We're getting steady requests from regional water boards and land survey offices for a twin-motor fixed-wing drone to map river banks, dykes and power-line corridors. They buy by tender in small batches and keep each fleet for years, so any spare wing has to fit any airframe without fitting work. Plan on 2,000 a year. It's a mid-priced product: price counts in the scoring, but a flimsy one won't get a second order.

Crews of two arrive by car, rig it without tools and launch it by hand from a field path. No single piece may be longer than 1.2 m when packed. Rigged, keep it to 2.2 m span and 7.5 kg at take-off. They want 2.2 hours in the air at about 60 km/h, in dry weather, on the six-cell 16 Ah packs they already own (190 × 74 × 65 mm, 2.03 kg, XT90 plug). They also fit their own 11 × 7 inch propellers, on adapters for a 5 mm shaft. The mapping camera is fixed too: 100 × 62 × 38 mm, 350 g, with a 48 mm lens that sticks out 20 mm and looks straight down. Some jobs need another 0.6 kg of sensor on top of the camera and whatever safety kit we put in. It must come down in a small field, or after a failure in the air, without wrecking the camera.

We're a foam-moulding shop that also does small plastic parts. The only foam grade we run comes out at 150 g/l, and we have nobody to lay up composites.

**Design reasoning**

**What the brief turns into**

I work at 6.5 kg, or 64 N of weight. At 60 km/h a wing of 0.56 m² then needs a lift coefficient of 64 / (170 Pa × 0.56) = 0.67, which is comfortable. With a maximum of about 1.3 it stalls near 12 m/s, 43 km/h. That is fast for a hand launch, so the motors must do part of the work.

The structural cases are a 4 g pull-up, a landing shock, and a thumb on every latch. The heavy foam decides much of the rest.

**Layout: high wing, split at the body**

A one-piece wing of this span breaks the 1.2 m packing limit, so the wing splits at both sides of the body, 115 mm from the centre line. The tail cone also comes off, which leaves a fuselage of about 1,040 mm.

A low wing would make a simpler joint, but it lowers the motors. Even with a shoulder wing and the thrust line 124 mm above the belly, a 279 mm propeller reaches 16 mm below it. A wing 90 mm lower would make that over 100 mm. The motors stand 257 mm out, which leaves 257 − 140 − 88 = 29 mm between blade tip and fuselage.

The section is NACA 4412, with a chord of 316 mm at the root and 253 mm near the tip. The span comes to 1,952 mm.

**Keeping 150 g/l foam light**

A solid wing panel is about 5.8 litres, so 0.87 kg of foam each before nacelle or motor. The wings are therefore cored from below to a 4 mm skin with 5 mm webs, and a glued cover closes them. The fuselage shells and tail cone are moulded as left and right halves and cored to 6 mm between thicker rails and ribs. The shells' bays and the wing cells draw towards the joint face with at least 1° of draft. At 2,000 a year moulds pay for themselves, and a moulded half brings its seats, cable ways and locating pegs with it. In the foam, only the hinge holes are drilled.

**Carrying the wing**

Foam cannot take the root bending, and we cannot lay up spars, so bought carbon tubes do it. At the joint I count on the 12 × 9 mm joiner alone. At 4 g each panel lifts 112 N, centred 410 mm outboard of the joint, which gives 46 N m. Over a section modulus of 116 mm³ that is about 400 MPa. A 10 × 8 mm tube would see 790 MPa, more than the 600 MPa or so that I allow for such tube.

The joiner is 900 mm long and slides in 14 mm sleeves. An 8 mm rear tube takes the twist. Plywood side plates and two spar frames hold the centre sleeve, so the load enters the foam over a wide area.

Moulded ASA ribs face each other at the joint. A pointed steel stud on the wing snaps behind a sprung acetal slider with 1.9 mm of overlap. A button underneath, with 2.5 mm of travel, frees it. A 40 A blind-mate connector closes as the wing slides home.

**Motors and their air**

Each 2820 outrunner gives 0.32 N m at 20 A and 0.5 N m at 31 A (60 / (2π × 595) = 0.016 N m per ampere). The controllers are limited to 31 A for the launch, and the autopilot brings them back to 20 A after 10 s.

The motor sits in a PA6-GF30 cup, 45 mm across and 50 mm deep. That gives some 7,000 mm² of glue area, because foam only holds over area. Four spokes let air through to the controller and out below.

**Moving the surfaces**

At 70 km/h and full deflection, with a hinge coefficient of 0.4, an aileron needs 231 Pa × 0.023 m² × 0.066 m × 0.4 = 0.14 N m. Its 17 g servo gives 0.34 N m on a 17 mm arm, and the 26.6 mm horn radius raises that to 0.53 N m. The elevator needs 0.08 N m against a peak of 0.34, the rudder 0.07 against 0.25.

All surfaces hang on bought barbed hinges glued 20 mm deep. A thinned foam web would save them, but it makes wing and aileron one moulding, so a broken aileron would cost a whole wing. One moulded joiner with a horn drives both elevator halves, and they pull off with the tailplanes.

**Coming down in a small field**

A belly landing alone needs a long approach: over a 10 m hedge at a glide of 1:12 that is 120 m before touchdown. So there is a parachute in the belly. A 3 m² canopy lowers 6.5 kg at 6 to 7 m/s.

The lid is hinged at its rear, so the airstream pulls it open. A spring of 20 N, over eight times the pack's weight, throws the pack out in any attitude. The catch is a servo arm under the lid's plywood spine. The spring alone loads it with 20 × 72 / 131 = 11 N, so its servo is screwed to the tray.

The harness loops round the centre sleeve at x 468, beside the balance point at about 474, so the aeroplane hangs level and lands on its belly pad. The lens stays 7 mm above the belly line.

**Battery, boards and leads**

The pack lies in the nose and slides 10 mm forward and 160 mm aft. Each 10 mm moves the balance by 2.03 / 6.5 × 10 = 3 mm, which covers different sensors. The balance point lies (474 − 374) / 289 = 35 % along the mean chord; the neutral point must be worked out, and the tail enlarged if it isn't well behind. The power board carries a 40 A fuse for each wing and two 5.3 V supplies, one for the tail servos and one for the autopilot. The wing leads run in covered grooves.

**Assembly and service**

Frames, trays and centre sleeve go into the right shell, then the left one closes it. Board, autopilot, parachute trigger and camera go in through the top hatch, the battery through the nose hatch. Both hatches have a plywood tongue in front and a sprung latch behind. One M4 rod with a hand knob locks the tail cone and both tailplanes. It runs in a tube that closes up solid, so it crushes no foam. Taped covers peel off over controllers and servos.

**Check against the brief**

- Span 2.2 m: met, 1,952 mm.
- Longest packed piece 1.2 m: met, about 1,040 mm.
- Rigging without tools: met; tubes, lock buttons and tail knob are worked by hand. The parachute's riser must be taped back along the side and tail each time.
- Take-off mass 7.5 kg: to be weighed. It is about 6.5 kg before propellers and leads, and I expect less than 7 kg with them. The extra sensor could make that 7.6 kg, and the changes below add to it. So 0.1 kg, plus all that they add, must come out of the foam. My sums stand at 6.5 kg, so stall, loads and endurance need working again at 7.5 kg.
- 2.2 hours: missed. That needs a cruise at 130 W. I estimate 160 W at 6.5 kg, and 80 % of 355 Wh then lasts 1.8 hours. The wings must grow to the 2.2 m allowed and the drag be worked down until 130 W suffices at 7.5 kg, with the joiner checked again. The span takes 1 − (1.95 / 2.2)² = 21 % off the drag due to lift only, and 7.5 kg puts it back: (7.5 / 6.5)² × (1.95 / 2.2)² = 1.05. So the missing 1 − 130 / 160 = 19 % must come from a slimmer body, smoother nacelles and a buried riser, first in a drag sum and then in flight.
- 60 km/h: to be tested; the lift coefficient is fine.
- Camera and battery: met; the camera has 107 mm between frame and autopilot and a 48.6 mm lens hole, the battery a room of 362 × 79 × 67 mm.
- Propellers: to be tested. They clear the fuselage. A shaft flush with the nacelle's mouth would make the adapter clamp inside it, with the blades against the lip, so the shaft stands 20 mm out. The crew's own adapters must still be tried on it.
- Extra 0.6 kg: missed as asked. The 6.5 kg that I work at is used up without it, so the sensor replaces camera and parachute, and that flight has only its belly to land on. All three must fly together at 7.5 kg: the aeroplane without sensor may then weigh 6.9 kg, and the canopy must grow to 3 × 7.5 / 6.5 = 3.5 m², its well with it. The sensor's seat is the battery floor behind the pack, with a strap of its own at x 381 and room for 130 × 74 × 65 mm. There it sits 93 mm ahead of the balance point, so the battery slides 0.6 × 93 / 2.03 = 27 mm aft to make up for it. With camera and parachute left out, it must slide (0.6 × 74 + 0.35 × 39 + 0.24 × 330) / 2.03 = 68 mm, which leaves the sensor only 447 − 353 = 94 mm of length. A sensor that looks down also needs a window, whose size and place wait for the buyer's choice.
- Hand launch: to be tested, and the 43 km/h stall makes it the hardest item. A throw gives perhaps 8 m/s, at which the wing carries at most (8 / 12)² = 44 % of the weight, so the motors must already pull. Blades then turn 29 mm from the body that is held, and on a plain side a hand could slip forward into them. So each shell has a moulded grip, a ramp that ends in a 10 mm step. The step lies 430 − 324 = 106 mm behind the nacelle's mouth, keeps the hand at the balance point and takes the push of the throw. The second person opens the throttle only when both hands are there.
- Safe descent: missed, and still to be tested. I estimate a shock of 32 g at 7 m/s, if ground and foam together give some 77 mm. On hard ground the lens touches after 7 mm, so foam skids beside it, clear of its view, must take the blow, their depth found in drop tests. At 60 km/h the canopy pulls with 64 × (16.7 / 6.5)² = 420 N, or 6.6 g, before any overshoot, so harness, centre sleeve and side plates must be worked out for that. A catch fed by the autopilot would leave the parachute shut after a dead battery or autopilot. So a trigger module beside the camera drives it from its own 300 mAh cell, and fires when the autopilot falls silent. It gives 1.5 A, and the stalled catch takes 1.1 A. The autopilot arms it only from launch to landing, or unplugging the battery would throw the pack out.
- Spare wings: to be tested with a gauge, since sleeves are glued in. The tubes stand 128 mm apart with 0.1 to 0.2 mm of play, so the tolerances must be added up and the sleeves glued in a jig.
- Dry weather: met; motors and servos are unsealed, so rain is excluded.
- 2,000 a year: the processes suit it. Price: not costed, which must be done before a tender.
- Sturdy for years: not shown; lock sliders, the tail's self-locking nut and the belly pad need wear tests.

Two more points stay open. A propeller that stops upright hits the ground first, so crews need spares, and the buyer must be asked whether folding blades will do. And the catch servo's nylon arm carries the spring load for as long as the parachute is packed. Nylon creeps, so a metal arm must replace it.

The model that follows doesn't yet have the longer wings, the lower drag and mass, the metal catch arm, the larger canopy and its well, the sensor's window or the skids, and all of them hold up its release.

design.py (build123d, millimetres) builds the pieces and their assembly, and ends with product, the parts list, where each made piece names the folder of its shop programs. Its other words: bodies: what moves as one, the first standing still; joins: how the copies of a body hold; joints: a tree, each at 0 in the pose drawn; after: joints that move first; holds_by: the pair that keeps a setting, or hand, or load; lifted: off the floor for this move; stops: copies that meet at the end of a range; loops: pins that close a linkage; springs: their two ends; cables: drawn only; order: each copy with the way it comes from, and how far; show: about six seconds of the product at work; comes_out: pulls right out; yearly: how many are made in a year; spec: the ratings, loads, sizes and flows of such a product; turn: leaves its place by turning; drives: what moves each axis; tools: tool points with their payload; balances: it walks, flies, swims or balances. Part 1 of 3:

FILE: design.py
import math
from functools import cache

from build123d import *

# Twin-motor EPO mapping and FPV aeroplane. x runs aft from the nose, +y is the right wing, the belly lies on z = 0.
# Airframe pieces are drawn on this datum, right-hand ones first; small fittings have an origin of their own.

# ---- fuselage lines: x, half width, keel, crown, fullness above and below the widest line
HULL = [(0, 3, 67, 73, 2, 2), (15, 19, 54, 86, 2, 2.1), (45, 41, 35, 107, 2, 2.3), (100, 65, 15, 132, 2.1, 2.7), (170, 79, 6, 154, 2.1, 3.1),
        (260, 86, 2, 172, 2.2, 3.6), (360, 89, 1, 182, 2.2, 3.6), (480, 88, 1, 187, 2.2, 3.6), (600, 86, 1, 187, 2.2, 3.6), (720, 81, 2, 181, 2.2, 3.6),
        (840, 73, 7, 170, 2.2, 3.6), (950, 64, 16, 157, 2.2, 3.5), (1050, 56, 26, 142, 2.2, 3.2), (1150, 40, 42, 121, 2.1, 2.8), (1263, 11, 70, 92, 2, 2.2)]
HULL_WALL, HULL_SKIN = 12, 6  # at rails and ribs, and between them
GRIP, GRIP_Z = [(352, 70), (430, 70), (428, 100), (352, 79)], (28, 84)  # a ramp on each shell's side, seen from above; its rear step stops the hand that launches

# ---- wing: NACA 4412, straight leading edge
WING_X, WING_Z, THICKNESS, CAMBER, TRAILING = 374, 130, 0.12, 0.04, 2.4
ROOT_CHORD, TIP_CHORD, TIP_RAKE, TIP_CORNER = 316, 253, 95, 22
SHOULDER_Y, JOINT_Y, CUFF_Y, TAPER_Y, TIP_Y, HALF_SPAN = 103, 115, 143, 185, 938, 976
CUFF_X, CUFF_CORNER = 629, 5
NACELLE_Y, NACELLE_Z, MOUTH_X = 257, 124, 324
# x, half width, height above and depth below the thrust line
NACELLE = [(MOUTH_X, 27, 27, 28), (345, 32, 33, 38), (375, 35, 37, 44), (410, 35, 39, 45), (445, 31, 38, 39), (480, 23, 31, 25), (520, 10, 14, 5)]
NACELLE_LIP, NACELLE_BLEND = 3, 9

# ---- tail
TAIL_Z, TAIL_TE, TAIL_SPAN = 100, 1244, 304
TAIL_ROOT, TAIL_TIP = ((1060, 64), (TAIL_TE, 29), 18), ((1104, 295), (TAIL_TE, 295), 12)  # leading edge, trailing edge, thickness
FIN_ROOT, FIN_TIP = ((1047, 181), (1250, 119), 24), ((1125, 367), (1252, 378), 14)
FIN_CAP, TAIL_CAP = ((27, 40), (13, 42)), ((TAIL_SPAN - TAIL_TIP[0][1], 10), (TAIL_SPAN - TAIL_TIP[0][1], 2))  # rise and rake of a rounded tip, at its nose and at its rear
DORSAL, FIN_HEEL = 75, ((1216, 10), (1251, 5))
STRIP = [(-3, 1), (-2, -0.4), (2, -0.4), (3, 1)]  # section of the shallow bands moulded into wing, tailplane and fin
TAIL_STRIP, FIN_STRIP = (0.52, (0.25, 0.78)), (0.38, (0.28, 0.72))  # share of the chord, and of the span from and to

# ---- materials and fits
PLY, THIN_PLY, GLUE, SEAM, DRAFT, FOAM_DRAFT = 3, 1.5, 0.05, 0.5, 0.6, 1.5

# ---- hatches, latches and top panels
SILL_Z, LEDGE_Z = 112, 156
HATCH_TILT, HATCH_PIVOT, HATCH_LIFT, HATCH_LEAN = 15, 60, 240, 25  # a hatch is tilted up about a line this high over its tongue, and then drawn off aft and upward
NOSE_LEAN, TOP_LEAN = (math.tan(math.radians(angle)) for angle in (25, 13))  # of the rear walls
NOSE_LATCH_X, TOP_LATCH_X = 331, 743
NOSE_HATCH = [(100, 142), (111, SILL_Z), (NOSE_LATCH_X - 1 - 69 * NOSE_LEAN, SILL_Z), (NOSE_LATCH_X - 1 + 15 * NOSE_LEAN, 196), (100, 196)]  # seen from the side
TOP_HATCH = [(456, 59.5), (622, 61), (741.5, 42)]  # seen from above, at its ledge
TONGUE, TONGUE_REACH, TONGUE_LIPS = (40, 24), 13, (NOSE_HATCH[1], (TOP_HATCH[0][0], LEDGE_Z))
LATCH, LATCH_WALL, LATCH_TRAVEL, LATCH_PITCH = (30, 8, 9), 1.5, 6, 5
BOLT, BOLT_NOSE, KNOB_AT, KNOB = (17, 5, 5.7), (8.5, 2.7), 4.5, (3.4, 4.4, 11)  # knob: shank, head, height
KNOB_PEG, KNOB_RELIEF = (2.5, 0.45, 5.6), (1.9, 0.8)  # M2.5, pitch, length; diameter, width
SPRING, SPRING_WIRE, SPRING_FREE = (4, 11.5), 0.4, 15
STRIKE, STRIKE_SHEET = (14, 18), 1.5
GPS_PANEL, RADIO_PANEL, PANEL_WALL = (370, 416, 20, 175), (861, 953, 19, 150), 1.6  # from x, to x, half width, seat height
BARB = (0.8, 1.2, 14)  # proud, height of its ridge, width
GPS_X, RADIO_X = sum(GPS_PANEL[:2]) / 2, sum(RADIO_PANEL[:2]) / 2
GPS_Z, RADIO_Z = 161, 132
RADIO_SLOT, RADIO_SLOT_AT = (4, 9), (RADIO_PANEL[1] - 6, 10.5)

# ---- bays, frames and trays
BATTERY_FLOOR_Z, FLOOR_Z, AVIONICS_Z, CEILING_Z = 32, 24, 27, 148
FRONT_BAYS = [(108, BATTERY_FLOOR_Z + 1), (108, 103), (124, 103), (124, CEILING_Z), (459, CEILING_Z), (459, 195), (738, 195), (738, 0), (456, 0), (456, BATTERY_FLOOR_Z + 1)]
REAR_BAYS = [(720, 105), (720, 152), (768, 152), (768, 180), (854, 180), (854, 126), (997, 126), (997, 10), (892, 10), (892, 40), (868, 40), (868, 105), (839, 105), (836, 126), (772, 126), (769, 105)]
# Where the shell is cored to its skin: from x to x, and from z to z. The ribs between the front ones carry the battery's floor
THIN_PANELS = [((36, 74), (0, 160)), ((126, 165), (-10, 102)), ((174, 259), (-10, 102)), ((268, 353), (-10, 102)), ((362, 445), (-10, 154)), ((466, 598), (-10, 78)), ((617, 730), (-10, 52)), ((640, 730), (58, 90)),
               ((617, 730), (104, CEILING_Z)), ((740, 765), (108, 148)), ((780, 851), (130, 190)), ((843, 990), (108, 123)), ((896, 990), (0, 90)), ((1012, 1025), (54, 96))]
SHOULDER_CELLS = [((400, 420), (127, 146)), ((494, 560), (130, 153)), ((616, 644), (133, 141))]
FRAME_X, FRAME_HALF, BAY_HALF = (455, 606), 78, 70
FRAME = [(50, 9), (FRAME_HALF, 38), (FRAME_HALF, 128), (62, CEILING_Z)]
SIDE_PLATE_Z, TAB_Z = (84, CEILING_Z), (96, 120)
SIDE_PLATE_EAR = [(FRAME_X[0] + PLY, 140), (492, 140), (492, CEILING_Z), (482, 157), (FRAME_X[0] + PLY, 157)]  # takes the parachute's pull from the centre sleeve
BATTERY_FLOOR = [(96, 32), (126, 47), (FRAME_X[0], 47)]
CAMERA_TRAY = [(FRAME_X[0] + PLY, 65), (FRAME_X[1], 65)]
TRAY_TENON = 76  # the width of the camera tray's tenons, which lie on the spar frames' lower bars
AVIONICS_TRAY = [(FRAME_X[1] + PLY, 66), (738, 61)]
BATTERY, BATTERY_X, BATTERY_ROOM = (190, 74, 65), 190, (84.5, 447)
STRAP_SLOTS = [146 + 47 * k for k in range(7)]
BATTERY_STRAPS = STRAP_SLOTS[0], STRAP_SLOTS[2]
SENSOR_STRAP = STRAP_SLOTS[5]  # holds an extra sensor behind the battery
BATTERY_PLUG, BATTERY_PLUG_AT = (42, 21, 10.5), (264, 77, 90)  # a mated XT90 pair, on the right wall under the nose hatch
CAMERA, CAMERA_X, LENS_X, LENS, CAMERA_STRAP = (100, 62, 38), 513, 527, (48, 20), 480
STRAP = (20, 1.5)
PAD_X, PAD_HALF, PAD = (280, 725), 36, 3
STIFFENER, STIFFENER_D = ((FRAME_X[1] + PLY + 1, 76, 97), (992, 50, 97)), 4
FUSELAGE_PEGS, TAIL_PEGS, PEG = [(24, 70), (350, 163), (428, 170), (756, 161), (882, 30), (984, 139)], [(1068, 142), (1162, 262), (1230, 76)], (9, 3.5)
BOARD, BOARD_X, BOARD_HOLES, STANDOFF = (76, 64, 1.6), 664, (68, 56), 12
BOARD_PLUGS = {"battery": (-30, 0), "right": (-10, 23), "left": (-10, -23), "servos": (34, 11), "autopilot": (34, -11)}
BOARD_FUSES, FUSE_PEG = {"right": (-5.9, 13.8), "left": (-5.9, -13.8)}, 2.4
LEAD_PITCH, LEAD_HOLE = 14, 4.4  # the battery's lead of 6 mm2 is soldered in
AUTOPILOT, AUTOPILOT_X, DAMPER = (39, 54, 16), 585, 5
TRIGGER, TRIGGER_AT = (40, 15, 20), (500, -42)  # the parachute's trigger, on the camera tray
SWITCH_AT, SWITCH = (626, 66), (12, 16, 18)  # in the right side: body, bezel, depth
PUSHROD_THREAD, LOCK_THREAD = 11, 16

# ---- parachute bay
LID_X, LID_HALF, LID_TOP, LID_AXIS_Z = (736, 876), 51.5, 24, 11  # hinged at its rear end, so that the airstream pulls it open
LID_SWING, LID_HINGES, LID_SPINE = 160, (10, 28), (116, 14)
CHUTE, CHUTE_X, CHUTE_PLAY = (112, 100, 68), 804, 2
EJECTOR, EJECTOR_SPIGOT = (76, 76, 5), (49.4, 6)
EJECTOR_SPRING, EJECTOR_WIRE, EJECTOR_FREE = (54, 23), 2, 103  # presses with 20 N, and follows the pack until it is out
CATCH_X, CATCH_SLIDE = LID_X[0] - 8, 14  # the catch's servo is slid aft in its slot until its arm lies under the lid's spine, and screwed to the tray
RISER_X, RISER_NOTCH = 850, (14, 2)
RISER = [(500, 62, 169), (560, 62, 166), (620, 62, 164), (690, 62, 158.5), (760, 62, 151), (840, 58, 144), (920, 54, 136), (1000, 48, 130), (1060, 40, 127), (1100, 34, 122), (1140, 28, 116), (1180, 22, 112),
         (1210, 18, 108.5), (1240, 14, 105), (1252, 15, 98), (1255, 18, 84), (1245, 22, 77), (1220, 26.5, 69), (1180, 30.5, 59), (1140, 37.5, 53), (1100, 44, 47), (1050, 50.5, 41), (1000, 53.5, 35), (950, 55, 29),
         (900, 57.5, 24), (870, 57, 18.5), (856, 53.5, 13), (RISER_X, LID_HALF - 1, 13), (RISER_X, LID_HALF - 1, 18), (RISER_X, LID_HALF - 1.5, LID_TOP)]
LOOP_Y, LOOP_WIDTH, HARNESS_SLOT = 59, 12, (472, 485)  # the harness is looped round the centre sleeve, over the balance point, and leaves beside the top hatch

# ---- wing joint
RIB_WALL, RIB_WEB = 1.6, 2
SPAR, SPAR_D, SPAR_END, JOINER_HALF = (468, 138), 12, 760, 450
REAR_SPAR, REAR_D, REAR_END, REAR_HALF = (596, 137.5), 8, 512, 280
SLEEVE_WALL, TUBE_PLAY = 1, 0.2
STOP, STOP_PLAY = 20, 0.4  # a stop glued into each wing sleeve keeps the sliding tubes centred
PLUG_AT, PLUG, PLUG_NOSE = (437, 139), (24, 10, 14), (20, 6.5, 6)
STUD_AT, STUD_HEAD, STUD_NECK, STUD_THREAD, STUD_POINT = (409, 131.5), 8, 4, 4, 4
SLIDER, SLIDER_Z, BUTTON, LOCK_TRAVEL = (14, 4), (123.2, 136.8), (8, 6), 2.5
RIB_NOTCHES, RIB_NOTCH = (399, 620), (9, 3)
COVER_Z = SPAR[1] - SPAR_D / 2 - SLEEVE_WALL
ESC_BAY, ESC_HALF, ESC_BAY_Z, ESC, AIR_OUTLET = (382, 450), 22, (100, 145), (48, 26, 10), 30
SPAR_COVER = [(386, CUFF_Y + 3), (586, CUFF_Y + 3), (586, 545), (556, 545), (556, 644), (489, 644), (489, 697), (556, 697), (556, 934), (386, 934), (386, 298),
              (ESC_BAY[1], 298), (ESC_BAY[1], NACELLE_Y - ESC_HALF), (420, NACELLE_Y - ESC_HALF), (420, 216), (386, 216)]
# Cells under the cover: from x to x, from y to y, count
WING_CELLS = [((391, 420), (151, 211), 1), ((391, 456), (303, 929), 6), ((480, 581), (151, 216), 1), ((505, 581), (221, 298), 1), ((480, 581), (303, 540), 2), ((480, 551), (545, 639), 1), ((480, 551), (702, 929), 2),
              ((461, 475), (766, 929), 1)]
WING_SKIN, WING_WEB = 4, 5
LEAD_X, LEAD_Y, SERVO_PLUG = 456, 657, (26, 8, 3)
DIMPLES = [(493, NACELLE_Y, 12, 5), (584, 189, 5, 1), (580, 926, 4, 1)]  # x, y, diameter, depth
MOUNT_X, MOUNT_D, MOUNT_WALL, FIREWALL = 332, 45, 1.8, 3
MOTOR, MOTOR_BASE, MOTOR_SHAFT, MOTOR_HOLES = (35, 42), 8, 5, [(9.5, 0), (-9.5, 0), (0, 12.5), (0, -12.5)]  # 2820 outrunner: M3 on a 19 x 25 cross
SHAFT_OUT = 20  # how far the shaft stands out of the nacelle's mouth, so that the propeller's adapter clamps ahead of it
MOUNT_HUB, MOUNT_SPOKE, VENTS = 15, 8, [(a * 10, b * 10) for a in (1, -1) for b in (1, -1)]

# ---- control surfaces and their linkages
AILERON_X, AILERON_Y, AILERON_HORN_Y = 578, (557, 908), 687
AILERON_HINGES, OPEN_HINGES = (575, 663, 802, 890), (663, 802)
ELEVATOR_X, ELEVATOR_END, ELEVATOR_HORN_Y, ELEVATOR_HINGES = 1196, 225, 9, (75, 140, 205)
RUDDER_X, RUDDER_Z, RUDDER_HORN_Z, RUDDER_HINGES = 1195, (124, 361), 185, (150, 250, 340)
GAP, BEVEL = 0.7, 31
HINGE, HINGE_HOLE = (20, 3.1), (21, 3.2)  # length and diameter of a barbed point hinge's leg, and of the hole that it is glued into
HORN_AT, HORN_FOOT, HORN_HEIGHT, HORN_GRIP, HORN_SCREW_Y, BLADE, BACKPLATE = 19, (15, 12, 3), 15, 9, 3.5, 2, 1.5
HORN_BOSS = (4.4, 6)
AILERON_SEAT, RUDDER_SEAT = 11.6, HORN_GRIP / 2  # the horn's foot, off the hinge line
SERVO_17, SERVO_12, SERVO_LUG, ARM, ARM_PLANE = (28.5, 13, 30), (23, 12, 24), 5, 17, 4
AILERON_SERVO, RUDDER_SERVO, ELEVATOR_SERVO = -10.5, -3.5, -2 * ARM  # the output shaft, off the hinge line
SERVO_FLANGE, LUG_HOLE, LUG_HOLE_AT = (8, 2), 1.9, 3  # the lugs' far face and thickness; their holes, and how far beyond the case
SERVO_SCREW, SERVO_PILOT = (1.7, 8, 3.2, 1.4), 1.2  # the tapping screws that come with a servo, and their pilot in plywood
SERVO_COVER = (46, 34, 1)
LINK, CLEVIS, CLEVIS_GAP, CLEVIS_THREAD, PUSHROD_D, PIN_D, EYE_D = 70, (20, 5.4, 4.4), 2.3, 7, 2, 1.5, 1.55

# ---- tail joint
TAIL_SEAM = [(1016, 420), (1016, 133), (1040, 90), (1040, -10)]
TAIL_FRAME_X, TAIL_FRAME = (1004, 1046), [(28, 35), (44, 52), (44, 104), (22, 131)]
DOWEL_Z, DOWEL_X, DOWEL_D = (46, 120), (998, 1076), 8
TAIL_PLUG_Z, LOCK_Z, LOCK_D, LOCK_X, LENGTH = 67, 89, 4, (1000, 1280), 1287
SLEEVE_X, SLEEVE_D, KNOB_X = (1240, 1269.5), 10, 1270
LOCK_TUBE_D, WASHER, BLIND_NUT = 6, (9, 4.3, 0.8), 6  # knob, tube, washer, spacer and blind nut close up solid, so the lock rod crushes no foam
TAIL_SPAR_X, TAIL_SPAR_D, TAIL_SPAR_END, TAIL_SOCKET_HALF = 1125, 6, 235, 48
KEY_X, KEY, KEY_EYE, KEY_END = 1088, 4, 6.2, 105
FIN_SPAR = ((1089, 0, 110), (1151, 0, 349))
TAIL_BAY_X, TAIL_BAY_Z, CRADLE_X = (1095, 1212), TAIL_Z - 7, (1110, 1158)
TAIL_COVER = [(1104, -25.5), (1158, -25.5), (1170, -6), (1208, -6), (1208, 14), (1104, 17)]  # opens the elevator's servo and both its clevises
TAIL_COVER_Z, TAIL_COVER_SLOPE = 42.5, 11
JOINER_D, SOCKET, SOCKET_Y, BUSH, BUSH_Y = 6, (8.5, 14), 40, (8, 8), 11.5
SQUARE, SQUARE_TAPER, SQUARE_SLIT = 4.2, 0.55, (0.8, 9)  # the joiner's slit ends spring against the sockets' tapered squares


# ================================================================ lofted skins
def along(rows, x):
    """The row at x, on smooth curves through the given rows."""
    k = max([0, *(i for i in range(len(rows) - 1) if rows[i][0] <= x)])
    steps = [b[0] - a[0] for a, b in zip(rows, rows[1:])]
    rates = [[(v - u) / h for u, v in zip(a, b)] for a, b, h in zip(rows, rows[1:], steps)]
    slopes = [rates[0], *([(p * j + q * h) / (h + j) if p * q > 0 else 0 for p, q in zip(a, b)] for a, b, h, j in zip(rates, rates[1:], steps, steps[1:])), rates[-1]]
    t, h = (x - rows[k][0]) / steps[k], steps[k]
    return [(1 + 2 * t) * (1 - t) ** 2 * a + t * (1 - t) ** 2 * h * p + t * t * (3 - 2 * t) * b + t * t * (t - 1) * h * q
            for a, b, p, q in zip(rows[k], rows[k + 1], slopes[k], slopes[k + 1])]


def arch(x, y, z, half, rise, fullness=2):
    """Half of a superellipse across x, from side to side over its crown."""
    def point(turn):
        c, s = math.cos(turn), math.sin(turn)
        r = (abs(c) ** fullness + abs(s) ** fullness) ** (-1 / fullness)
        return Vector(x, y + half * r * c, z + rise * r * s)
    way = Vector(0, 0, rise * math.pi / 14)
    return Edge.make_spline([point(k * math.pi / 14) for k in range(15)], [way, -way], parameters=list(range(15)), scale=False)


def flank(x, z):
    """The fuselage's half width at x and z."""
    _, half, keel, crown, above, below = along(HULL, x)
    rise = (2 * z - keel - crown) / (crown - keel)
    n = above if rise > 0 else below
    return half * max(1 - abs(rise) ** n, 0) ** (1 / n)


def deck(x, y=0):
    """The height of the fuselage's back at x and y."""
    _, half, keel, crown, n, _ = along(HULL, x)
    return (keel + crown) / 2 + (crown - keel) / 2 * max(1 - abs(y / half) ** n, 0) ** (1 / n)


@cache
def hull(wall=0, start=HULL[0][0], end=HULL[-1][0]):
    """The fuselage's outer body or, with a wall, the room inside it."""
    rings = []
    for k in range(27):
        x = start + (end - start) * (0.2 * k / 26 + 0.8 * (k / 26) ** 2)
        (_, half, keel, crown, above, below), ahead = along(HULL, x), along(HULL, x + 1)
        side, low, high = (wall * math.hypot(1, b - a) for a, b in zip((half, keel, crown), ahead[1:]))
        mid = (keel + crown) / 2
        rings.append(Wire([arch(x, 0, mid, half - side, crown - high - mid, above), arch(x, 0, mid, half - side, keel + low - mid, below)]))
    return Solid.make_loft(rings)


def ordinate(turn, chord, thick, camber):
    """A point of a NACA four-digit section; turn runs from 1 (trailing edge, above) over 0 (nose) to -1."""
    s = turn * turn
    half = 5 * thick * (0.2969 * abs(turn) - 0.126 * s - 0.3516 * s ** 2 + 0.2843 * s ** 3 - 0.1036 * s ** 4) + min(TRAILING, thick / 2) / 2 * s
    mean = camber * (1 - ((s - 0.4) / (0.4 if s < 0.4 else 0.6)) ** 2)
    return Vector(chord * s, mean + math.copysign(half, turn))


def aerofoil(chord, thick, camber=0, end=1):
    """Points and outward normals round a section, as far aft as the share end of its chord."""
    turns = [math.sqrt(end) * k / 10 for k in range(10, -11, -1)]
    ways = [(ordinate(t + 0.001, chord, thick, camber) - ordinate(t - 0.001, chord, thick, camber)).normalized() for t in turns]
    return [(ordinate(t, chord, thick, camber), Vector(-w.Y, w.X)) for t, w in zip(turns, ways)]


def ring(points):
    """A section's outline: one spline round the nose, and the blunt trailing edge."""
    return Wire([Edge.make_spline([Vector(p) for p in points], parameters=list(range(len(points)))), Edge.make_line(points[-1], points[0])])


def chord_at(y):
    return ROOT_CHORD - (ROOT_CHORD - TIP_CHORD) * max(y - TAPER_Y, 0) / (TIP_Y - TAPER_Y)


def wing_skin(x, y, side):
    """The height of the wing's upper (1) or lower (-1) skin."""
    chord = chord_at(y)
    return WING_Z + ordinate(side * math.sqrt((x - WING_X) / chord), chord, THICKNESS * chord, CAMBER * chord).Y


def wing_ring(y, inset=0, end_x=None):
    chord = chord_at(y)
    points = [p - n * inset for p, n in aerofoil(chord, THICKNESS * chord, CAMBER * chord, (end_x - WING_X) / chord if end_x else 1)]
    return ring([(WING_X + p.X, y, WING_Z + p.Y) for p in points])


def rounding(count=7):
    """Steps round a tip: how far out."""
    turns = [math.radians(84) * k / (count - 1) for k in range(count)]
    return [(math.sin(t) / math.sin(turns[-1]), math.cos(t)) for t in turns]


@cache
def wing_panel():
    tip = []
    for out, full in rounding():
        nose, chord = WING_X + TIP_RAKE * (1 - full), TIP_CHORD - (TIP_RAKE + TIP_CORNER) * (1 - full) - 3 * out
        tip.append(ring([(nose + p.X, TIP_Y + (HALF_SPAN - TIP_Y) * out, WING_Z + p.Y) for p, _ in aerofoil(chord, THICKNESS * TIP_CHORD * full, CAMBER * TIP_CHORD * full)]))
    return Solid.make_loft([wing_ring(y) for y in (JOINT_Y, TAPER_Y, TIP_Y)], ruled=True).fuse(Solid.make_loft(tip))


def bezier(a, b, c, t):
    return a * (1 - t) ** 2 + b * (2 * t * (1 - t)) + c * t * t


@cache
def shoulder():
    """The fillet that carries the wing's section into the fuselage's side."""
    lines = []
    for p, n in aerofoil(ROOT_CHORD, THICKNESS * ROOT_CHORD, CAMBER * ROOT_CHORD):
        x, z = WING_X + p.X, WING_Z + p.Y
        foot_x, foot_z = x + 30 * n.X * (1 - p.X / ROOT_CHORD), z + 15 * n.Y
        foot = Vector(foot_x, flank(foot_x, foot_z + 2.5 * n.Y) - 2, foot_z)
        lines.append([bezier(Vector(x, SHOULDER_Y, z), Vector(x, flank(x, z) + 2, z), foot, k / 5) for k in range(6)])
    rings = [[line[k] for line in lines] for k in range(6)]
    return blended(rings, [Vector(p.X, 25, p.Z) for p in rings[-1]])


def blended(rings, buried):
    """A solid through a fillet's rings; its last ring is drawn on to a flat one inside the fuselage."""
    wires = [ring(points) for points in (*rings, buried)]
    sides = [*Shell.make_loft(wires[:-1]).faces(), *Shell.make_loft(wires[-2:], ruled=True).faces()]
    return Solid(Shell([*sides, Face(wires[0]), Face(wires[-1])])).fix()


@cache
def nacelle():
    rings = []
    for k in range(12):
        x, half, above, below = along(NACELLE, MOUTH_X + (NACELLE[-1][0] - MOUTH_X) * k / 11)
        rings.append(Wire([arch(x, NACELLE_Y, NACELLE_Z, half, above), arch(x, NACELLE_Y, NACELLE_Z, half, -below)]))
    pod = Solid.make_loft(rings)
    return pod.fillet(NACELLE_LIP, pod.faces().sort_by(Axis.X)[0].edges())


def nacelle_flank(x, z):
    """The nacelle's half width at x and z."""
    _, half, above, below = along(NACELLE, x)
    return half * math.sqrt(1 - ((z - NACELLE_Z) / (above if z > NACELLE_Z else below)) ** 2)


def nacelle_blend(side):
    """The fillet between the wing and one flank of the nacelle, from under the leading edge to the nacelle's crest."""
    chord, sections, sunk = chord_at(NACELLE_Y + side * 32), [], 0.4
    for k in range(15):
        turn, size = -0.16 + 0.64 * k / 14, min(0.08 + 0.35 * k, 1, 0.08 + 0.2 * (14 - k))
        before, p, after = (ordinate(turn + step, chord, THICKNESS * chord, CAMBER * chord) for step in (-0.001, 0, 0.001))
        run = (after - before).normalized()
        skin, out, aside = Vector(WING_X + p.X, NACELLE_Y, WING_Z + p.Y), Vector(-run.Y, 0, run.X), Vector(0, side, 0)
        top = skin + out * size * min(NACELLE_BLEND, 0.55 * (NACELLE_Z + along(NACELLE, skin.X)[2] - skin.Z))
        corner, top = skin + aside * nacelle_flank(skin.X, skin.Z), top + aside * nacelle_flank(top.X, top.Z)
        foot, corner, top, buried = (at - (out + aside) * depth for at, depth in ((corner + aside * (NACELLE_BLEND * size + 1), sunk), (corner, sunk), (top, sunk), (corner, 4)))
        sections.append(Wire([Edge.make_bezier(foot, corner, top), Edge.make_line(top, buried), Edge.make_line(buried, foot)]))
    return Solid.make_loft(sections)


def tail_points(nose, rear, thick, grow=0):
    """A symmetric section between two points of a plan: x, spanwise place, and height above the chord."""
    chord = rear[0] - nose[0]
    points = [p + n * grow * (1 - 0.8 * p.X / chord) for p, n in aerofoil(chord, thick)]
    return [(nose[0] + p.X, nose[1] + (rear[1] - nose[1]) * p.X / chord, p.Y) for p in points]


def tail_surface(root, tip, cap, place):
    """A tapered tail surface with a rounded tip; place turns plan coordinates into the aeroplane's."""
    (nose, rear, thick), ((nose_rise, nose_rake), (rear_rise, rear_rake)) = tip, cap
    sweep = (nose[0] - root[0][0]) / (nose[1] - root[0][1])
    rings = [tail_points((nose[0] + nose_rake * (1 - full) + sweep * nose_rise * out, nose[1] + nose_rise * out), (rear[0] - rear_rake * out ** 1.5, rear[1] + rear_rise * out), thick * full) for out, full in rounding()]
    first, *rest = (ring([place(*p) for p in points]) for points in (tail_points(*root), *rings))
    return Solid.make_loft([first, rest[0]], ruled=True).fuse(Solid.make_loft(rest))


def tail_strip(root, tip, strip, place, side=1):
    """The shallow band along one side of a tail surface."""
    share, run = strip
    a, b = (Vector(nose) + (Vector(rear) - Vector(nose)) * share + Vector(0, 0, ordinate(math.sqrt(share), 1, thick, 0).Y) for nose, rear, thick in (root, tip))
    return Solid.make_loft([Wire.make_polygon([place(p.X + u, p.Y, side * (p.Z + v)) for u, v in STRIP]) for p in (a + (b - a) * t for t in run)])


def level(x, y, height):
    return Vector(x, y, TAIL_Z + height)


def upright(x, z, height):
    return Vector(x, height, z)


@cache
def tailplane_panel():
    return tail_surface(TAIL_ROOT, TAIL_TIP, TAIL_CAP, level)


@cache
def tailplane_stub():
    """The fillet between the tail cone and the tailplane's root."""
    nose, rear, thick = TAIL_ROOT
    rings = [[level(*p) for p in tail_points((nose[0], nose[1] - inward), (rear[0], rear[1] - inward), thick, grow)] for inward, grow in ((0, 0), (6, 0.8), (12, 3), (18, 6), (24, 9))]
    return blended(rings, [Vector(p.X, -3, p.Z) for p in rings[-1]])


@cache
def fin_panel():
    return tail_surface(FIN_ROOT, FIN_TIP, FIN_CAP, upright)


@cache
def fin_saddle():
    """The fillet between the fin and the fuselage's back, drawn forward into a dorsal ridge."""
    (nose, rear, thick), lines = FIN_ROOT, []
    for (x, z, y), (p, n) in zip(tail_points(*FIN_ROOT), aerofoil(rear[0] - nose[0], thick)):
        aft = p.X / (rear[0] - nose[0])
        foot_x, foot_y = x - DORSAL * (1 - aft) ** 3, y * 1.5 + n.Y * (10 - 4 * aft)
        lines.append([bezier(Vector(x, y, z), Vector(x - 20 * (1 - aft) ** 2, y, deck(x, y) + 4 + 14 * (1 - aft) ** 8), Vector(foot_x, foot_y, deck(foot_x, foot_y) - 3), k / 5) for k in range(6)])
    rings = [[line[k] for line in lines] for k in range(6)]
    return blended(rings, [Vector(p.X, p.Y, 80) for p in rings[-1]])


# ================================================================ plain features
FAR = 1400


def slab(x=(-50, FAR), y=(-FAR, FAR), z=(-50, 450)):
    (x0, x1), (y0, y1), (z0, z1) = sorted(x), sorted(y), sorted(z)
    return Solid.make_box(x1 - x0, y1 - y0, z1 - z0, Plane((x0, y0, z0)))


def about(middle, size):
    return middle - size / 2, middle + size / 2


def rod(start, end, d):
    way = Vector(end) - Vector(start)
    return Solid.make_cylinder(d / 2, way.length, Plane(start, z_dir=way))


def spanwise(at, y, d):
    return rod((at[0], y[0], at[1]), (at[0], y[1], at[1]), d)


def fore_aft(x, z, d, y=0):
    return rod((x[0], y, z), (x[1], y, z), d)


def rectangle(u, v):
    return [(u[0], v[0]), (u[1], v[0]), (u[1], v[1]), (u[0], v[1])]


def both_sides(half):
    """A plan outline from its right half."""
    return [*half, *((x, -y) for x, y in reversed(half))]


def prism(plane, outline, depth, radius=0, grow=0, taper=0):
    """An outline with rounded corners, extruded from the plane."""
    turning = sum(a[0] * b[1] - a[1] * b[0] for a, b in zip(outline, [*outline[1:], outline[0]]))
    with BuildPart() as feature:
        with BuildSketch(plane) as sketch:
            Polygon(*(outline if turning > 0 else outline[::-1]), align=None)
            if grow:
                offset(amount=grow, kind=Kind.INTERSECTION)
            if radius:
                fillet(sketch.vertices(), radius)
        extrude(amount=depth, taper=taper)
    return feature.part.solid()


def sideways(outline, y, **shape):
    """A side view, drawn from the first y to the second."""
    return prism(Plane.XZ.offset(-y[0]), outline, y[0] - y[1], **shape)


def upward(outline, z, **shape):
    """A plan, drawn from the first height to the second."""
    return prism(Plane.XY.offset(z[0]), outline, z[1] - z[0], **shape)


def across(half, x, **shape):
    """A frame's outline from its right half, standing at x."""
    return prism(Plane.YZ.offset(x[0]), [*half, *((-y, z) for y, z in reversed(half))], x[1] - x[0], **shape)


def groove(at, y, d):
    """A round-topped groove for a tube, open to the underside."""
    return spanwise(at, y, d).fuse(slab(about(at[0], d), y, (60, at[1])))


def left(shape):
    return shape.mirror(Plane.XZ)


def carved(blank, pockets, extras=()):
    """A foam piece: its outer body, less the pockets that the mould's core forms, with its pegs."""
    with BuildPart() as piece:
        add(blank)
        if pockets := list(pockets):
            add(pockets, mode=Mode.SUBTRACT)
        if extras:
            add(extras)
    return piece.part


# ================================================================ where the mechanisms stand
def hinge_height(y):
    return wing_skin(AILERON_X, y, 1) - 2


def aileron_frame(side=1):
    """On the hinge line at the horn: x aft, y along the hinge, z away from the horn."""
    a, b = (Vector(AILERON_X, side * y, hinge_height(y)) for y in AILERON_Y)
    origin = a + (b - a) * ((AILERON_HORN_Y - AILERON_Y[0]) / (AILERON_Y[1] - AILERON_Y[0]))
    return Location(Plane(origin, x_dir=(1, 0, 0), z_dir=Vector(1, 0, 0).cross((b - a) * side)))


ELEVATOR = Pos(ELEVATOR_X, ELEVATOR_HORN_Y, TAIL_Z)
RUDDER = Location(Plane((RUDDER_X, 0, RUDDER_HORN_Z), x_dir=(1, 0, 0), z_dir=(0, -1, 0)))
TAIL_HINGE = Pos(ELEVATOR_X, 0, TAIL_Z)
TAIL_COVER_TOP = Pos(TAIL_COVER[0][0], 0, TAIL_COVER_Z) * Rot(0, -TAIL_COVER_SLOPE, 0)
LID = Pos(LID_X[1], 0, LID_AXIS_Z)
CATCH = Pos(CATCH_X, 0, LID_TOP - PLY - BLADE / 2 + ARM_PLANE) * Rot(180, 0, 0)  # inside the belly, shaft down: its arm lies under the end of the lid's spine
CATCH_SERVO = CATCH * Rot(0, 0, 90)
EJECTOR_Z = LID_TOP + CHUTE[2]
EJECTOR_SEATS = EJECTOR_Z + EJECTOR[2], EJECTOR_Z + EJECTOR[2] + EJECTOR_SPRING[1]
NOSE_LATCH = Pos(NOSE_LATCH_X, 0, deck(NOSE_LATCH_X) + 0.4) * Rot(0, 0, 180) * Rot(0, LATCH_PITCH, 0)
TOP_LATCH = Pos(TOP_LATCH_X, 0, deck(TOP_LATCH_X) + 0.4) * Rot(0, LATCH_PITCH, 0)
BOLT_Z = LATCH_WALL - LATCH[2] + 0.15
NOSE_STRIKE = NOSE_LATCH * Pos(5.5 + STRIKE[0] / 2, 0, BOLT_Z - 0.1 - STRIKE_SHEET)
TOP_STRIKE = TOP_LATCH * Pos(3.8 + STRIKE[0] / 2, 0, BOLT_Z + BOLT_NOSE[1] + 0.1)
LID_PLAY = round(math.degrees(SEAM / (LID_X[1] - LID_X[0])), 1)
TONGUES = [Pos(x - TONGUE_REACH + TONGUE[0] / 2, 0, z) for x, z in TONGUE_LIPS]


def hinge_legs(frame, places, fixed=180, moving=0):
    """Each point hinge's fixed and moving leg: the pin lies along y, and a leg along x is dipped by its angle."""
    return [tuple(frame * Pos(0, y, 0) * Rot(0, angle, 0) for angle in (fixed, moving)) for y in places]


AILERON_LEGS = {side: hinge_legs(aileron_frame(side), [side * (y - AILERON_HORN_Y) for y in AILERON_HINGES], 165, 22) for side in (1, -1)}
ELEVATOR_LEGS = {side: hinge_legs(TAIL_HINGE, [side * y for y in ELEVATOR_HINGES]) for side in (1, -1)}
RUDDER_LEGS = hinge_legs(RUDDER, [z - RUDDER_HORN_Z for z in RUDDER_HINGES])
LID_LEGS = {side: hinge_legs(LID, [side * y for y in LID_HINGES], 270, 200) for side in (1, -1)}
FIXED, MOVING = 0, 1


class Linkage:
    """A servo, its arm, a pushrod and a horn, laid out in a control surface's frame."""

    def __init__(self, frame, case, shaft_z, horn_z, hand=1):
        self.frame, self.case, self.shaft_z, self.hand = frame, case, shaft_z, hand
        arm_way = 1 if shaft_z < horn_z else -1
        tip_z = shaft_z + arm_way * ARM
        self.x = -math.sqrt(LINK ** 2 - (horn_z - tip_z) ** 2)
        seat, tip, eye = Vector(self.x, -hand * ARM_PLANE, shaft_z), Vector(self.x, 0, tip_z), Vector(0, 0, horn_z)
        self.servo = frame * Location(Plane(seat, x_dir=(1, 0, 0), z_dir=(0, hand, 0)))
        self.arm = frame * Location(Plane(seat, x_dir=(0, 0, arm_way), z_dir=(0, hand, 0)))
        self.ends = [frame * Location(Plane(a, x_dir=b - a, z_dir=(0, 1, 0))) for a, b in ((tip, eye), (eye, tip))]
        self.cover = frame * Pos(self.x + (case[0] - case[1]) / 2, -hand * (ARM_PLANE + SERVO_COVER[1] / 2), shaft_z - case[1] / 2 - SERVO_COVER[2])

    def pockets(self):
        """The servo's pocket, the arm's slot and the cover's recess, all open to the horn's side."""
        (length, width, height), top, out = self.case, self.shaft_z + self.case[1] / 2, -40
        x = (self.x - width / 2 - GLUE, self.x - width / 2 + length + GLUE)
        parts = [slab(x, (-ARM_PLANE + 0.5, -ARM_PLANE - height - GLUE), (out, top)),
                 slab((x[0] - SERVO_LUG - 1, x[1] + SERVO_LUG + 1), (-ARM_PLANE - 5, -ARM_PLANE - 9), (out, top)),
                 slab(about(self.x, 2 * ARM + 4), about(0, 2 * ARM_PLANE), (out, self.shaft_z + 5))]
        return [*(self.frame * part for part in parts), self.cover * slab(about(0, SERVO_COVER[0] + 0.4), about(0, SERVO_COVER[1] + 0.4), (out / 2, SERVO_COVER[2]))]


AILERON_LINK = {side: Linkage(aileron_frame(side), SERVO_17, AILERON_SERVO, -AILERON_SEAT - HORN_HEIGHT, side) for side in (1, -1)}
RUDDER_LINK = Linkage(RUDDER, SERVO_12, RUDDER_SERVO, -RUDDER_SEAT - HORN_HEIGHT)
ELEVATOR_LINK = Linkage(ELEVATOR, SERVO_17, ELEVATOR_SERVO, -ARM)


def hinge_holes(hinges, leg):
    return [legs[leg] * fore_aft((-HINGE_HOLE[1], HINGE_HOLE[0]), 0, HINGE_HOLE[1]) for legs in hinges]


def moving_room(y):
    """What a control surface and its gap take from the fixed surface."""
    return sideways([(-GAP - 6, 30), (-GAP, 0), (-GAP + 0.5, -30), (150, -30), (150, 30)], y)


def bevelled(y, upper=BEVEL):
    """The wedge that holds a control surface: its nose is bevelled from the hinge line."""
    return sideways([(GAP + 30 * math.tan(math.radians(upper)), 30), (GAP, 0), (GAP + 30 * math.tan(math.radians(BEVEL)), -30), (150, -30), (150, 30)], y)


def horn_pockets(seat):
    """On the horn's side: the foot's recess and the screw holes. On the other: the backplate's recess."""
    x, y = about(HORN_AT, HORN_FOOT[0] + 0.4), about(0, HORN_FOOT[1] + 0.4)
    holes = [rod((HORN_AT, v, -seat - 1), (HORN_AT, v, HORN_GRIP - seat + 1), 2.4) for v in (HORN_SCREW_Y, -HORN_SCREW_Y)]
    return [upward(rectangle((0, x[1]), y), (-seat, -seat - 12), taper=-3), *holes], upward(rectangle(x, y), (HORN_GRIP - seat, HORN_GRIP - seat + 8), taper=-3)


def pegs(places, grow=0):
    """Locating pegs on the right half's joint face."""
    return [Solid.make_cone(PEG[0] / 2 + grow, PEG[0] / 2 - 0.6 + grow, PEG[1] + 3 * grow, Plane((x, 0, z), z_dir=(0, -1, 0))) for x, z in places]


def latch_pocket():
    return slab((-LATCH[0] - GLUE, 8), about(0, LATCH[1] + 2 * GLUE), (-LATCH[2], 8))


def strike_pocket(z):
    return slab((-STRIKE[0] / 2 - 5, STRIKE[0] / 2 + 0.2), about(0, STRIKE[1] + 0.4), z)


def bolt_room(z):
    return slab((-1, BOLT_NOSE[0] + 1.5), about(0, BOLT[1] + 1.5), z)


# ================================================================ fuselage
@cache
def fin_body():
    return fin_saddle().fuse(fin_panel())


def tail_region():
    return sideways([*TAIL_SEAM, (FAR, TAIL_SEAM[-1][1]), (FAR, TAIL_SEAM[0][1])], (-200, 200))


def rib_pockets(y, spar_d, rear_d):
    """Room in a foam spigot for a root rib's bosses and collar."""
    grow = 2 * RIB_WALL + 0.8
    return [spanwise(SPAR, y, spar_d + grow), spanwise(REAR_SPAR, y, rear_d + grow), slab(about(PLUG_AT[0], PLUG[0] + grow), y, about(PLUG_AT[1], PLUG[1] + grow))]


@cache
def fuselage_blank():
    """The right shell's outside, with the spigot that carries the root rib, and the launching grip."""
    web = JOINT_Y - RIB_WEB
    with BuildPart() as blank:
        add(hull().fuse(shoulder()).fuse(fin_body()) & slab(y=(0, 300)))
        add(tail_region(), mode=Mode.SUBTRACT)
        add(sideways(NOSE_HATCH, (-1, 120), radius=6), mode=Mode.SUBTRACT)
        add(Solid.make_loft([wing_ring(y, RIB_WALL + extra, CUFF_X) for y, extra in ((SHOULDER_Y - 0.5, GLUE), (web, 0.1 + GLUE))]))
        for pocket in rib_pockets((SHOULDER_Y - 2.5, web + 1), SPAR_D + 2 * SLEEVE_WALL, REAR_D):
            add(pocket, mode=Mode.SUBTRACT)
        add(slab(about(STUD_AT[0], SLIDER[0] + 8), (SHOULDER_Y, web + 1)), mode=Mode.SUBTRACT)
        add(upward(GRIP, GRIP_Z, radius=3) & sideways(rectangle((340, 440), GRIP_Z), (60, 110), taper=FOAM_DRAFT))
    return blank.part


def top_hatch_plan(grow=0):
    """Its rear end leans the way that the hatch swings up."""
    rise = 44
    top = [(x + (rise * TOP_LEAN if k else -1), y + 1) for k, (x, y) in enumerate(TOP_HATCH)]
    ends = [upward(both_sides(plan), (z, z + 1), radius=16, grow=grow).faces().sort_by(Axis.Z)[0] for plan, z in ((TOP_HATCH, LEDGE_Z), (top, LEDGE_Z + rise))]
    return Solid.make_loft([end.outer_wire() for end in ends], ruled=True)


def panel_plan(panel, grow=0, z=None, taper=0):
    return upward(rectangle(panel[:2], (-panel[2], panel[2])), z or (panel[3], 200), radius=max(4 + grow, 2), grow=grow, taper=taper)


def panel_barbs(panel, grow=0):
    """A ridge on each end of a panel's skirt, which snaps under the foam."""
    (front, rear, _, seat), (proud, ridge, width) = panel, BARB
    return [sideways([(x - out, seat), (x, seat), (x + out * (proud + grow), seat + ridge), (x - out, seat + 2 * ridge + grow)], about(0, width + 4 * grow)) for x, out in ((front, -1), (rear, 1))]


def lid_profile(gap):
    """Seen from the side: the lid (-1) or its opening (1). The heel is bevelled clear of the pack, and the belly eased for the whole swing."""
    length, top, down = LID_X[1] - LID_X[0], LID_TOP - LID_AXIS_Z + SEAM * (gap > 0), 14
    ease, front = down / math.tan(math.radians(90 - LID_SWING / 2)), (SEAM, 3 * SEAM) if gap > 0 else (0, 0)
    return [(gap * GAP, 0), (gap * GAP - top, top), (-length - front[0], top), (-length - front[1], -down), (gap * (GAP + ease), -down)]


def parachute_bay():
    """The lid's opening, the pack's well, the ejector spring's seat, into which its last coil is glued, and room for the catch."""
    return [LID * sideways(lid_profile(1), (-1, LID_HALF + SEAM)), slab(about(CHUTE_X, CHUTE[0] + 2 * CHUTE_PLAY), (-1, CHUTE[1] / 2 + CHUTE_PLAY), (LID_TOP - 1, EJECTOR_SEATS[0] + CHUTE_PLAY)),
            *(rod((CHUTE_X, 0, EJECTOR_Z), (CHUTE_X, 0, EJECTOR_SEATS[1] - short), EJECTOR_SPRING[0] + play) for short, play in ((0, 2 * GLUE), (2 * EJECTOR_WIRE, 1.5))),
            slab((CATCH_X, LID_X[0]), (-1, 8), (LID_TOP - 13, LID_TOP))]


def stiffener_groove():
    a, b = STIFFENER
    d = STIFFENER_D + 2 * GLUE
    return [rod(a, b, d), upward([a[:2], b[:2], (b[0], -1), (a[0], -1)], about(a[2], d))]


def cored(room, outlines, radius):
    """Parts of a shell's inside, each drawn from the joint face."""
    return [room & sideways(outline, (-1, 100), radius=radius, taper=FOAM_DRAFT) for outline in outlines]


@cache
def fuselage_bays():
    """The room inside the right shell, and the thin panels between its rails and ribs."""
    return [*cored(hull(HULL_WALL, 50, 1000), (FRONT_BAYS, REAR_BAYS), 7), *cored(hull(HULL_SKIN, 30, 1030), (rectangle(*panel) for panel in THIN_PANELS), 6)]


@cache
def fuselage_pockets():
    """Seats, slots and cable ways of the right shell, all open to the joint face."""
    inside = (-1, FRAME_HALF)
    return [
        *(sideways(rectangle(x, z), (40, SHOULDER_Y - 5), radius=3, taper=FOAM_DRAFT) for x, z in SHOULDER_CELLS),
        sideways(rectangle(BATTERY_ROOM, (BATTERY_FLOOR_Z + 1, BATTERY_FLOOR_Z + PLY + BATTERY[2] + 2.5)), (-1, BATTERY[1] / 2 + 2.5), radius=1.5),
        *(upward(both_sides(tray), (z, z + PLY + GLUE), grow=GLUE) for tray, z in ((BATTERY_FLOOR, BATTERY_FLOOR_Z), (CAMERA_TRAY, FLOOR_Z), (AVIONICS_TRAY, AVIONICS_Z))),
        *(across(FRAME, (x - GLUE, x + PLY + GLUE), grow=GLUE) for x in FRAME_X),
        slab((FRAME_X[0] + 1, FRAME_X[1] + 1), inside, (SIDE_PLATE_Z[0] - GLUE, SIDE_PLATE_Z[1] + GLUE)), sideways(SIDE_PLATE_EAR, inside, grow=GLUE),
        spanwise(SPAR, (-1, SHOULDER_Y), SPAR_D + 2 * SLEEVE_WALL + 2 * GLUE), spanwise(REAR_SPAR, (-1, SHOULDER_Y), REAR_D + 0.6),
        slab(about(PLUG_AT[0], PLUG[0] - 2), (-1, SHOULDER_Y - 1), about(PLUG_AT[1], PLUG[1])),
        *stiffener_groove(),
        # hatches, latches and panels
        top_hatch_plan(), NOSE_LATCH * latch_pocket(), TOP_STRIKE * strike_pocket((-GLUE, STRIKE_SHEET)), TOP_LATCH * bolt_room((BOLT_Z - 1, BOLT_Z + BOLT_NOSE[1] + 0.5)),
        *(slab((x - TONGUE_REACH - 1, x + 10), (-1, TONGUE[1] / 2 + SEAM), (z - 2, z + PLY + 0.1)) for x, z in TONGUE_LIPS), slab(HARNESS_SLOT, (-1, TOP_HATCH[0][1] + 2), (CEILING_Z, 195)),
        *panel_barbs(GPS_PANEL, 0.1), *panel_barbs(RADIO_PANEL, 0.1),
        panel_plan(GPS_PANEL, GLUE), panel_plan(GPS_PANEL, -4, (GPS_Z, GPS_PANEL[3] + 1)), slab(about(GPS_X, 10), (-1, 4), (CEILING_Z - 2, GPS_Z + 1)),
        panel_plan(RADIO_PANEL, GLUE), panel_plan(RADIO_PANEL, -4, (RADIO_Z, RADIO_PANEL[3] + 1)), slab(about(RADIO_X, 24), (-1, 6), (115, RADIO_Z + 1)),
        # belly: pad, camera port, parachute bay
        upward(rectangle(PAD_X, (-PAD_HALF, PAD_HALF)), (-5, PAD), radius=20, grow=0.2), rod((LENS_X, 0, -5), (LENS_X, 0, FLOOR_Z + 1), LENS[0] + 4), *parachute_bay(),
        # tail joint
        across(TAIL_FRAME, (TAIL_FRAME_X[0] - GLUE, TAIL_FRAME_X[0] + PLY + GLUE), grow=GLUE),
        *(fore_aft((DOWEL_X[0] - 1, 1045), z, DOWEL_D + 0.4) for z in DOWEL_Z), fore_aft((990, TAIL_FRAME_X[0] + 1), LOCK_Z, 17), fore_aft((TAIL_FRAME_X[0], 1045), LOCK_Z, LOCK_TUBE_D + 0.6),
        slab((990, TAIL_SEAM[-1][0]), (-1, 8), about(TAIL_PLUG_Z, 8)), slab((TAIL_SEAM[-1][0] - PLUG[2], 1045), (-1, PLUG[0] / 2 + GLUE), about(TAIL_PLUG_Z, PLUG[1] + 2 * GLUE))]


@cache
def fuselage_shell():
    return carved(carved(fuselage_blank(), fuselage_bays()), [*fuselage_pockets(), *hinge_holes(LID_LEGS[1], FIXED)])


def right_side_pockets():
    """The arming switch's hole and the battery plug's seat."""
    (x, y, z), (length, width, _) = BATTERY_PLUG_AT, BATTERY_PLUG
    return [spanwise(SWITCH_AT, (60, 100), SWITCH[0] + 2 * GLUE), slab(about(x, length + 2), (60, y), about(z, width + 1))]


def make_fuselage_right():
    return carved(fuselage_shell(), right_side_pockets(), pegs(FUSELAGE_PEGS))


def make_fuselage_left():
    return carved(left(fuselage_shell()), pegs(FUSELAGE_PEGS, 0.1))


def tongue_recess(place):
    """The flat that a tongue is glued to, in the hatch's underside."""
    return place * slab(about(0, TONGUE[0] + 2 * GLUE), about(0, TONGUE[1] + 2 * GLUE), (-1, PLY))


def nose_hatch_outline():
    return sideways([(x + (SEAM if x < 200 else -SEAM), z) for x, z in NOSE_HATCH], (-120, 120), radius=6)

def nose_hatch_pockets():
    return [hull(HULL_SKIN, 100, 340) & upward(rectangle((141, 290), (-90, 90)), (SILL_Z - 1, 190), taper=FOAM_DRAFT), tongue_recess(TONGUES[0]),
            Pos(NOSE_STRIKE.position) * slab(about(0, STRIKE[0] + 1), about(0, STRIKE[1] + 0.4), (-70, 0.5)), NOSE_STRIKE * strike_pocket((-3, STRIKE_SHEET)),
            NOSE_LATCH * bolt_room((BOLT_Z - 1, BOLT_Z + BOLT_NOSE[1] + 0.5))]


def make_nose_hatch():
    return carved(hull() & nose_hatch_outline(), nose_hatch_pockets())


def top_hatch_pockets():
    return [hull(HULL_SKIN, 440, 760) & upward(both_sides([(488, 50), (620, 51), (706, 38)]), (LEDGE_Z - 1, 190), radius=12, taper=FOAM_DRAFT), tongue_recess(TONGUES[1])]


def make_top_hatch():
    return carved(hull() & top_hatch_plan(-SEAM), [*top_hatch_pockets(), TOP_LATCH * latch_pocket()])


def lid_blank():
    return hull() & LID * sideways(lid_profile(-1), about(0, 2 * LID_HALF))


def lid_pockets():
    """The spine's groove, notches for the catch, the riser and the hinges' knuckles, and a cell on each side."""
    (front, rear), (length, width) = LID_X, LID_SPINE
    cells = [upward(rectangle((front + 20, rear - 28), (side * (width / 2 + 5), side * (LID_HALF - 7))), (LID_TOP + 1, 0), radius=6, taper=FOAM_DRAFT) for side in (1, -1)]
    return [slab((front - 1, front + length + GLUE), about(0, width + 2 * GLUE), (LID_TOP - PLY, LID_TOP + 1)),
            slab((front - 1, CATCH_X + ARM + 4), about(0, 2 * ARM + 8), (LID_TOP - PLY - BLADE - 1.5, LID_TOP + 1)),
            slab(about(RISER_X, RISER_NOTCH[0]), (LID_HALF - RISER_NOTCH[1], LID_HALF + 1), (0, LID_TOP + 1)), *(hull(HULL_SKIN, 30, 1000) & cell for cell in cells),
            *(slab((rear - 6.5, rear), about(side * y, 6), (0, LID_TOP + 1)) for y in LID_HINGES for side in (1, -1))]


def make_parachute_lid():
    return carved(lid_blank(), [*lid_pockets(), *hinge_holes([*LID_LEGS[1], *LID_LEGS[-1]], MOVING)])


def make_ejector_plate():
    """Fixed to the parachute's bag; its spigot centres the spring."""
    with BuildPart() as plate:
        with BuildSketch():
            RectangleRounded(*EJECTOR[:2], 20)
        extrude(amount=EJECTOR[2], taper=FOAM_DRAFT)
        with BuildSketch(Plane.XY.offset(EJECTOR[2])):
            Circle(EJECTOR_SPIGOT[0] / 2)
        extrude(amount=EJECTOR_SPIGOT[1], taper=5)
    return plate.part


# ================================================================ wings
def spar_cover_plan(grow=0):
    return upward(SPAR_COVER, (COVER_Z, 60), grow=grow)


def esc_bay(top, grow=0):
    return upward(rectangle(ESC_BAY, about(NACELLE_Y, 2 * ESC_HALF)), (top, 60), grow=grow)


@cache
def wing_body():
    return wing_panel().fuse(nacelle()).fuse(nacelle_blend(1), nacelle_blend(-1))


def aileron_span(gap=0):
    return AILERON_Y[0] - AILERON_HORN_Y - gap, AILERON_Y[1] - AILERON_HORN_Y + gap


def hinge_marks():
    """Over the two middle hinges the knuckle lies open, and a fine line marks its legs."""
    marks = []
    for y in OPEN_HINGES:
        floor = [(x, wing_skin(x, y, 1) - 0.4) for x in (AILERON_X - HINGE[0], AILERON_X, AILERON_X + HINGE[0])]
        marks += [sideways([*floor, *((x, z + 3) for x, z in (floor[-1], floor[0]))], about(y, 2)), Solid.make_cylinder(2.5, 6, Plane((AILERON_X, y, hinge_height(y))))]
    return marks


@cache
def wing_blank():
    """The right wing's outside, stepped down where the root rib covers it."""
    web = JOINT_Y + RIB_WEB
    with BuildPart() as blank:
        add(wing_body())
        add(slab(y=(0, web)), mode=Mode.SUBTRACT)
        add(upward(rectangle((0, CUFF_X + 0.2), (0, CUFF_Y + 0.1)), (100, 180), radius=CUFF_CORNER - 1), mode=Mode.SUBTRACT)
        add(Solid.make_loft([wing_ring(y, RIB_WALL + extra, CUFF_X + 8) for y, extra in ((web, 0.3 + GLUE), (CUFF_Y + 1, GLUE))]))
        add(aileron_frame() * moving_room(aileron_span(1.2)), mode=Mode.SUBTRACT)
        add(hinge_marks(), mode=Mode.SUBTRACT)
        for x, y, d, depth in DIMPLES:
            add(Solid.make_cylinder(d / 2, 12, Plane((x, y, wing_skin(x, y, 1) - depth))), mode=Mode.SUBTRACT)
        strip = [[(REAR_SPAR[0] + u, y, wing_skin(REAR_SPAR[0] + u, y, 1) + v) for u, v in STRIP] for y in (TAPER_Y + 20, REAR_END)]
        add(Solid.make_loft([Wire.make_polygon(points) for points in strip]), mode=Mode.SUBTRACT)
    return blank.part


def motor_bore():
    """The nacelle's mouth, and the drafted seat of the motor mount behind it."""
    slope = math.tan(math.radians(DRAFT))
    return Solid.make_cone(MOUNT_D / 2 + GLUE + slope * (MOUNT_X - 280), MOUNT_D / 2 + GLUE - slope * (ESC_BAY[0] - MOUNT_X), ESC_BAY[0] - 280, Plane((280, NACELLE_Y, NACELLE_Z), z_dir=(1, 0, 0)))


def wing_cell(x, y, side):
    """A drafted pocket from the cover's joint face that leaves an even skin above (1) or below (-1)."""
    base, draft, ends = COVER_Z - side, math.tan(math.radians(FOAM_DRAFT)), []
    for at, inward in zip(y, (1, -1)):
        roof = [(u, wing_skin(u, at, side) - side * WING_SKIN) for u in (x[0] + 0.5 + (x[1] - x[0] - 1) * k / 4 for k in range(5))]
        points = [Vector(u, at + inward * draft * abs(z - base), z) for u, z in (*roof, (x[1], base), (x[0], base))]
        ends.append(Wire([Edge.make_spline(points[:5]), *Wire.make_polygon([*points[4:], points[0]], close=False).edges()]))
    return Solid.make_loft(ends, ruled=True)


def wing_cells(side, rows=WING_CELLS):
    return [wing_cell(x, (first + k * pitch, first + (k + 1) * pitch - WING_WEB), side) for x, (first, last), count in rows for pitch in [(last - first + WING_WEB) / count] for k in range(count)]


def spar_cover_cells():
    """The cover is cored where it is thick: ahead of the spar, and in the nacelle's tail."""
    tail = [(ESC_BAY[1] + WING_WEB, COVER_Z + 1), (ESC_BAY[1] + WING_WEB + 1, 99), (498, 118), (499, COVER_Z + 1)]
    return [*wing_cells(-1, [row for row in WING_CELLS if row[0][1] < SPAR[0]]), sideways(tail, about(NACELLE_Y, 24), radius=2)]


@cache
def wing_pockets():
    """Spar grooves, bays and cable ways of the right wing, all open to its underside."""
    root, grow, bosses = (JOINT_Y, JOINT_Y + 13), 2 * SLEEVE_WALL + 2 * GLUE, 2 * SLEEVE_WALL + 2 * RIB_WALL + 0.8
    return [spar_cover_plan(), esc_bay(ESC_BAY_Z[1]), groove(SPAR, (JOINT_Y, SPAR_END + 0.5), SPAR_D + grow), groove(REAR_SPAR, (JOINT_Y, REAR_END + 0.5), REAR_D + grow),
            groove(SPAR, root, SPAR_D + bosses), groove(REAR_SPAR, root, REAR_D + bosses), groove(STUD_AT, (JOINT_Y, JOINT_Y + 12), 12),
            slab(about(PLUG_AT[0], PLUG[0] + 2 * RIB_WALL + 0.8), (JOINT_Y, JOINT_Y + PLUG[2] + 1), (60, PLUG_AT[1] + PLUG[1] / 2 + RIB_WALL + 0.4)),
            slab((PLUG_AT[0] - PLUG[0] / 2, ESC_BAY[1]), (JOINT_Y, NACELLE_Y - ESC_HALF + 1), (60, PLUG_AT[1] + PLUG[1] / 2)),
            slab((ESC_BAY[1] - 1, LEAD_X + 2), (CUFF_Y + 2, LEAD_Y + 3), (COVER_Z - 1, COVER_Z + 6)),
            slab((ESC_BAY[1], AILERON_X + AILERON_LINK[1].x + 12), about(LEAD_Y, SERVO_PLUG[1] + 1), (60, SPAR[1] + 11)), *AILERON_LINK[1].pockets(), *wing_cells(1)]


@cache
def make_wing_right():
    return carved(wing_blank(), [*wing_pockets(), motor_bore(), *hinge_holes(AILERON_LEGS[1], FIXED)])


def make_wing_left():
    return carved(left(make_wing_right()), [])


@cache
def spar_cover_blank():
    return wing_body() & spar_cover_plan(-0.15)


def make_spar_cover_right():
    return carved(spar_cover_blank(), spar_cover_cells())


def make_spar_cover_left():
    return carved(left(spar_cover_blank()), map(left, spar_cover_cells()))


def air_outlet():
    return upward(rectangle((ESC_BAY[1] - 8 - AIR_OUTLET, ESC_BAY[1] - 8), about(NACELLE_Y, AIR_OUTLET)), (ESC_BAY_Z[0] + 1, 60), radius=5, taper=-FOAM_DRAFT)


def make_nacelle_cover():
    return carved(nacelle() & esc_bay(ESC_BAY_Z[0], -GLUE), [air_outlet()])
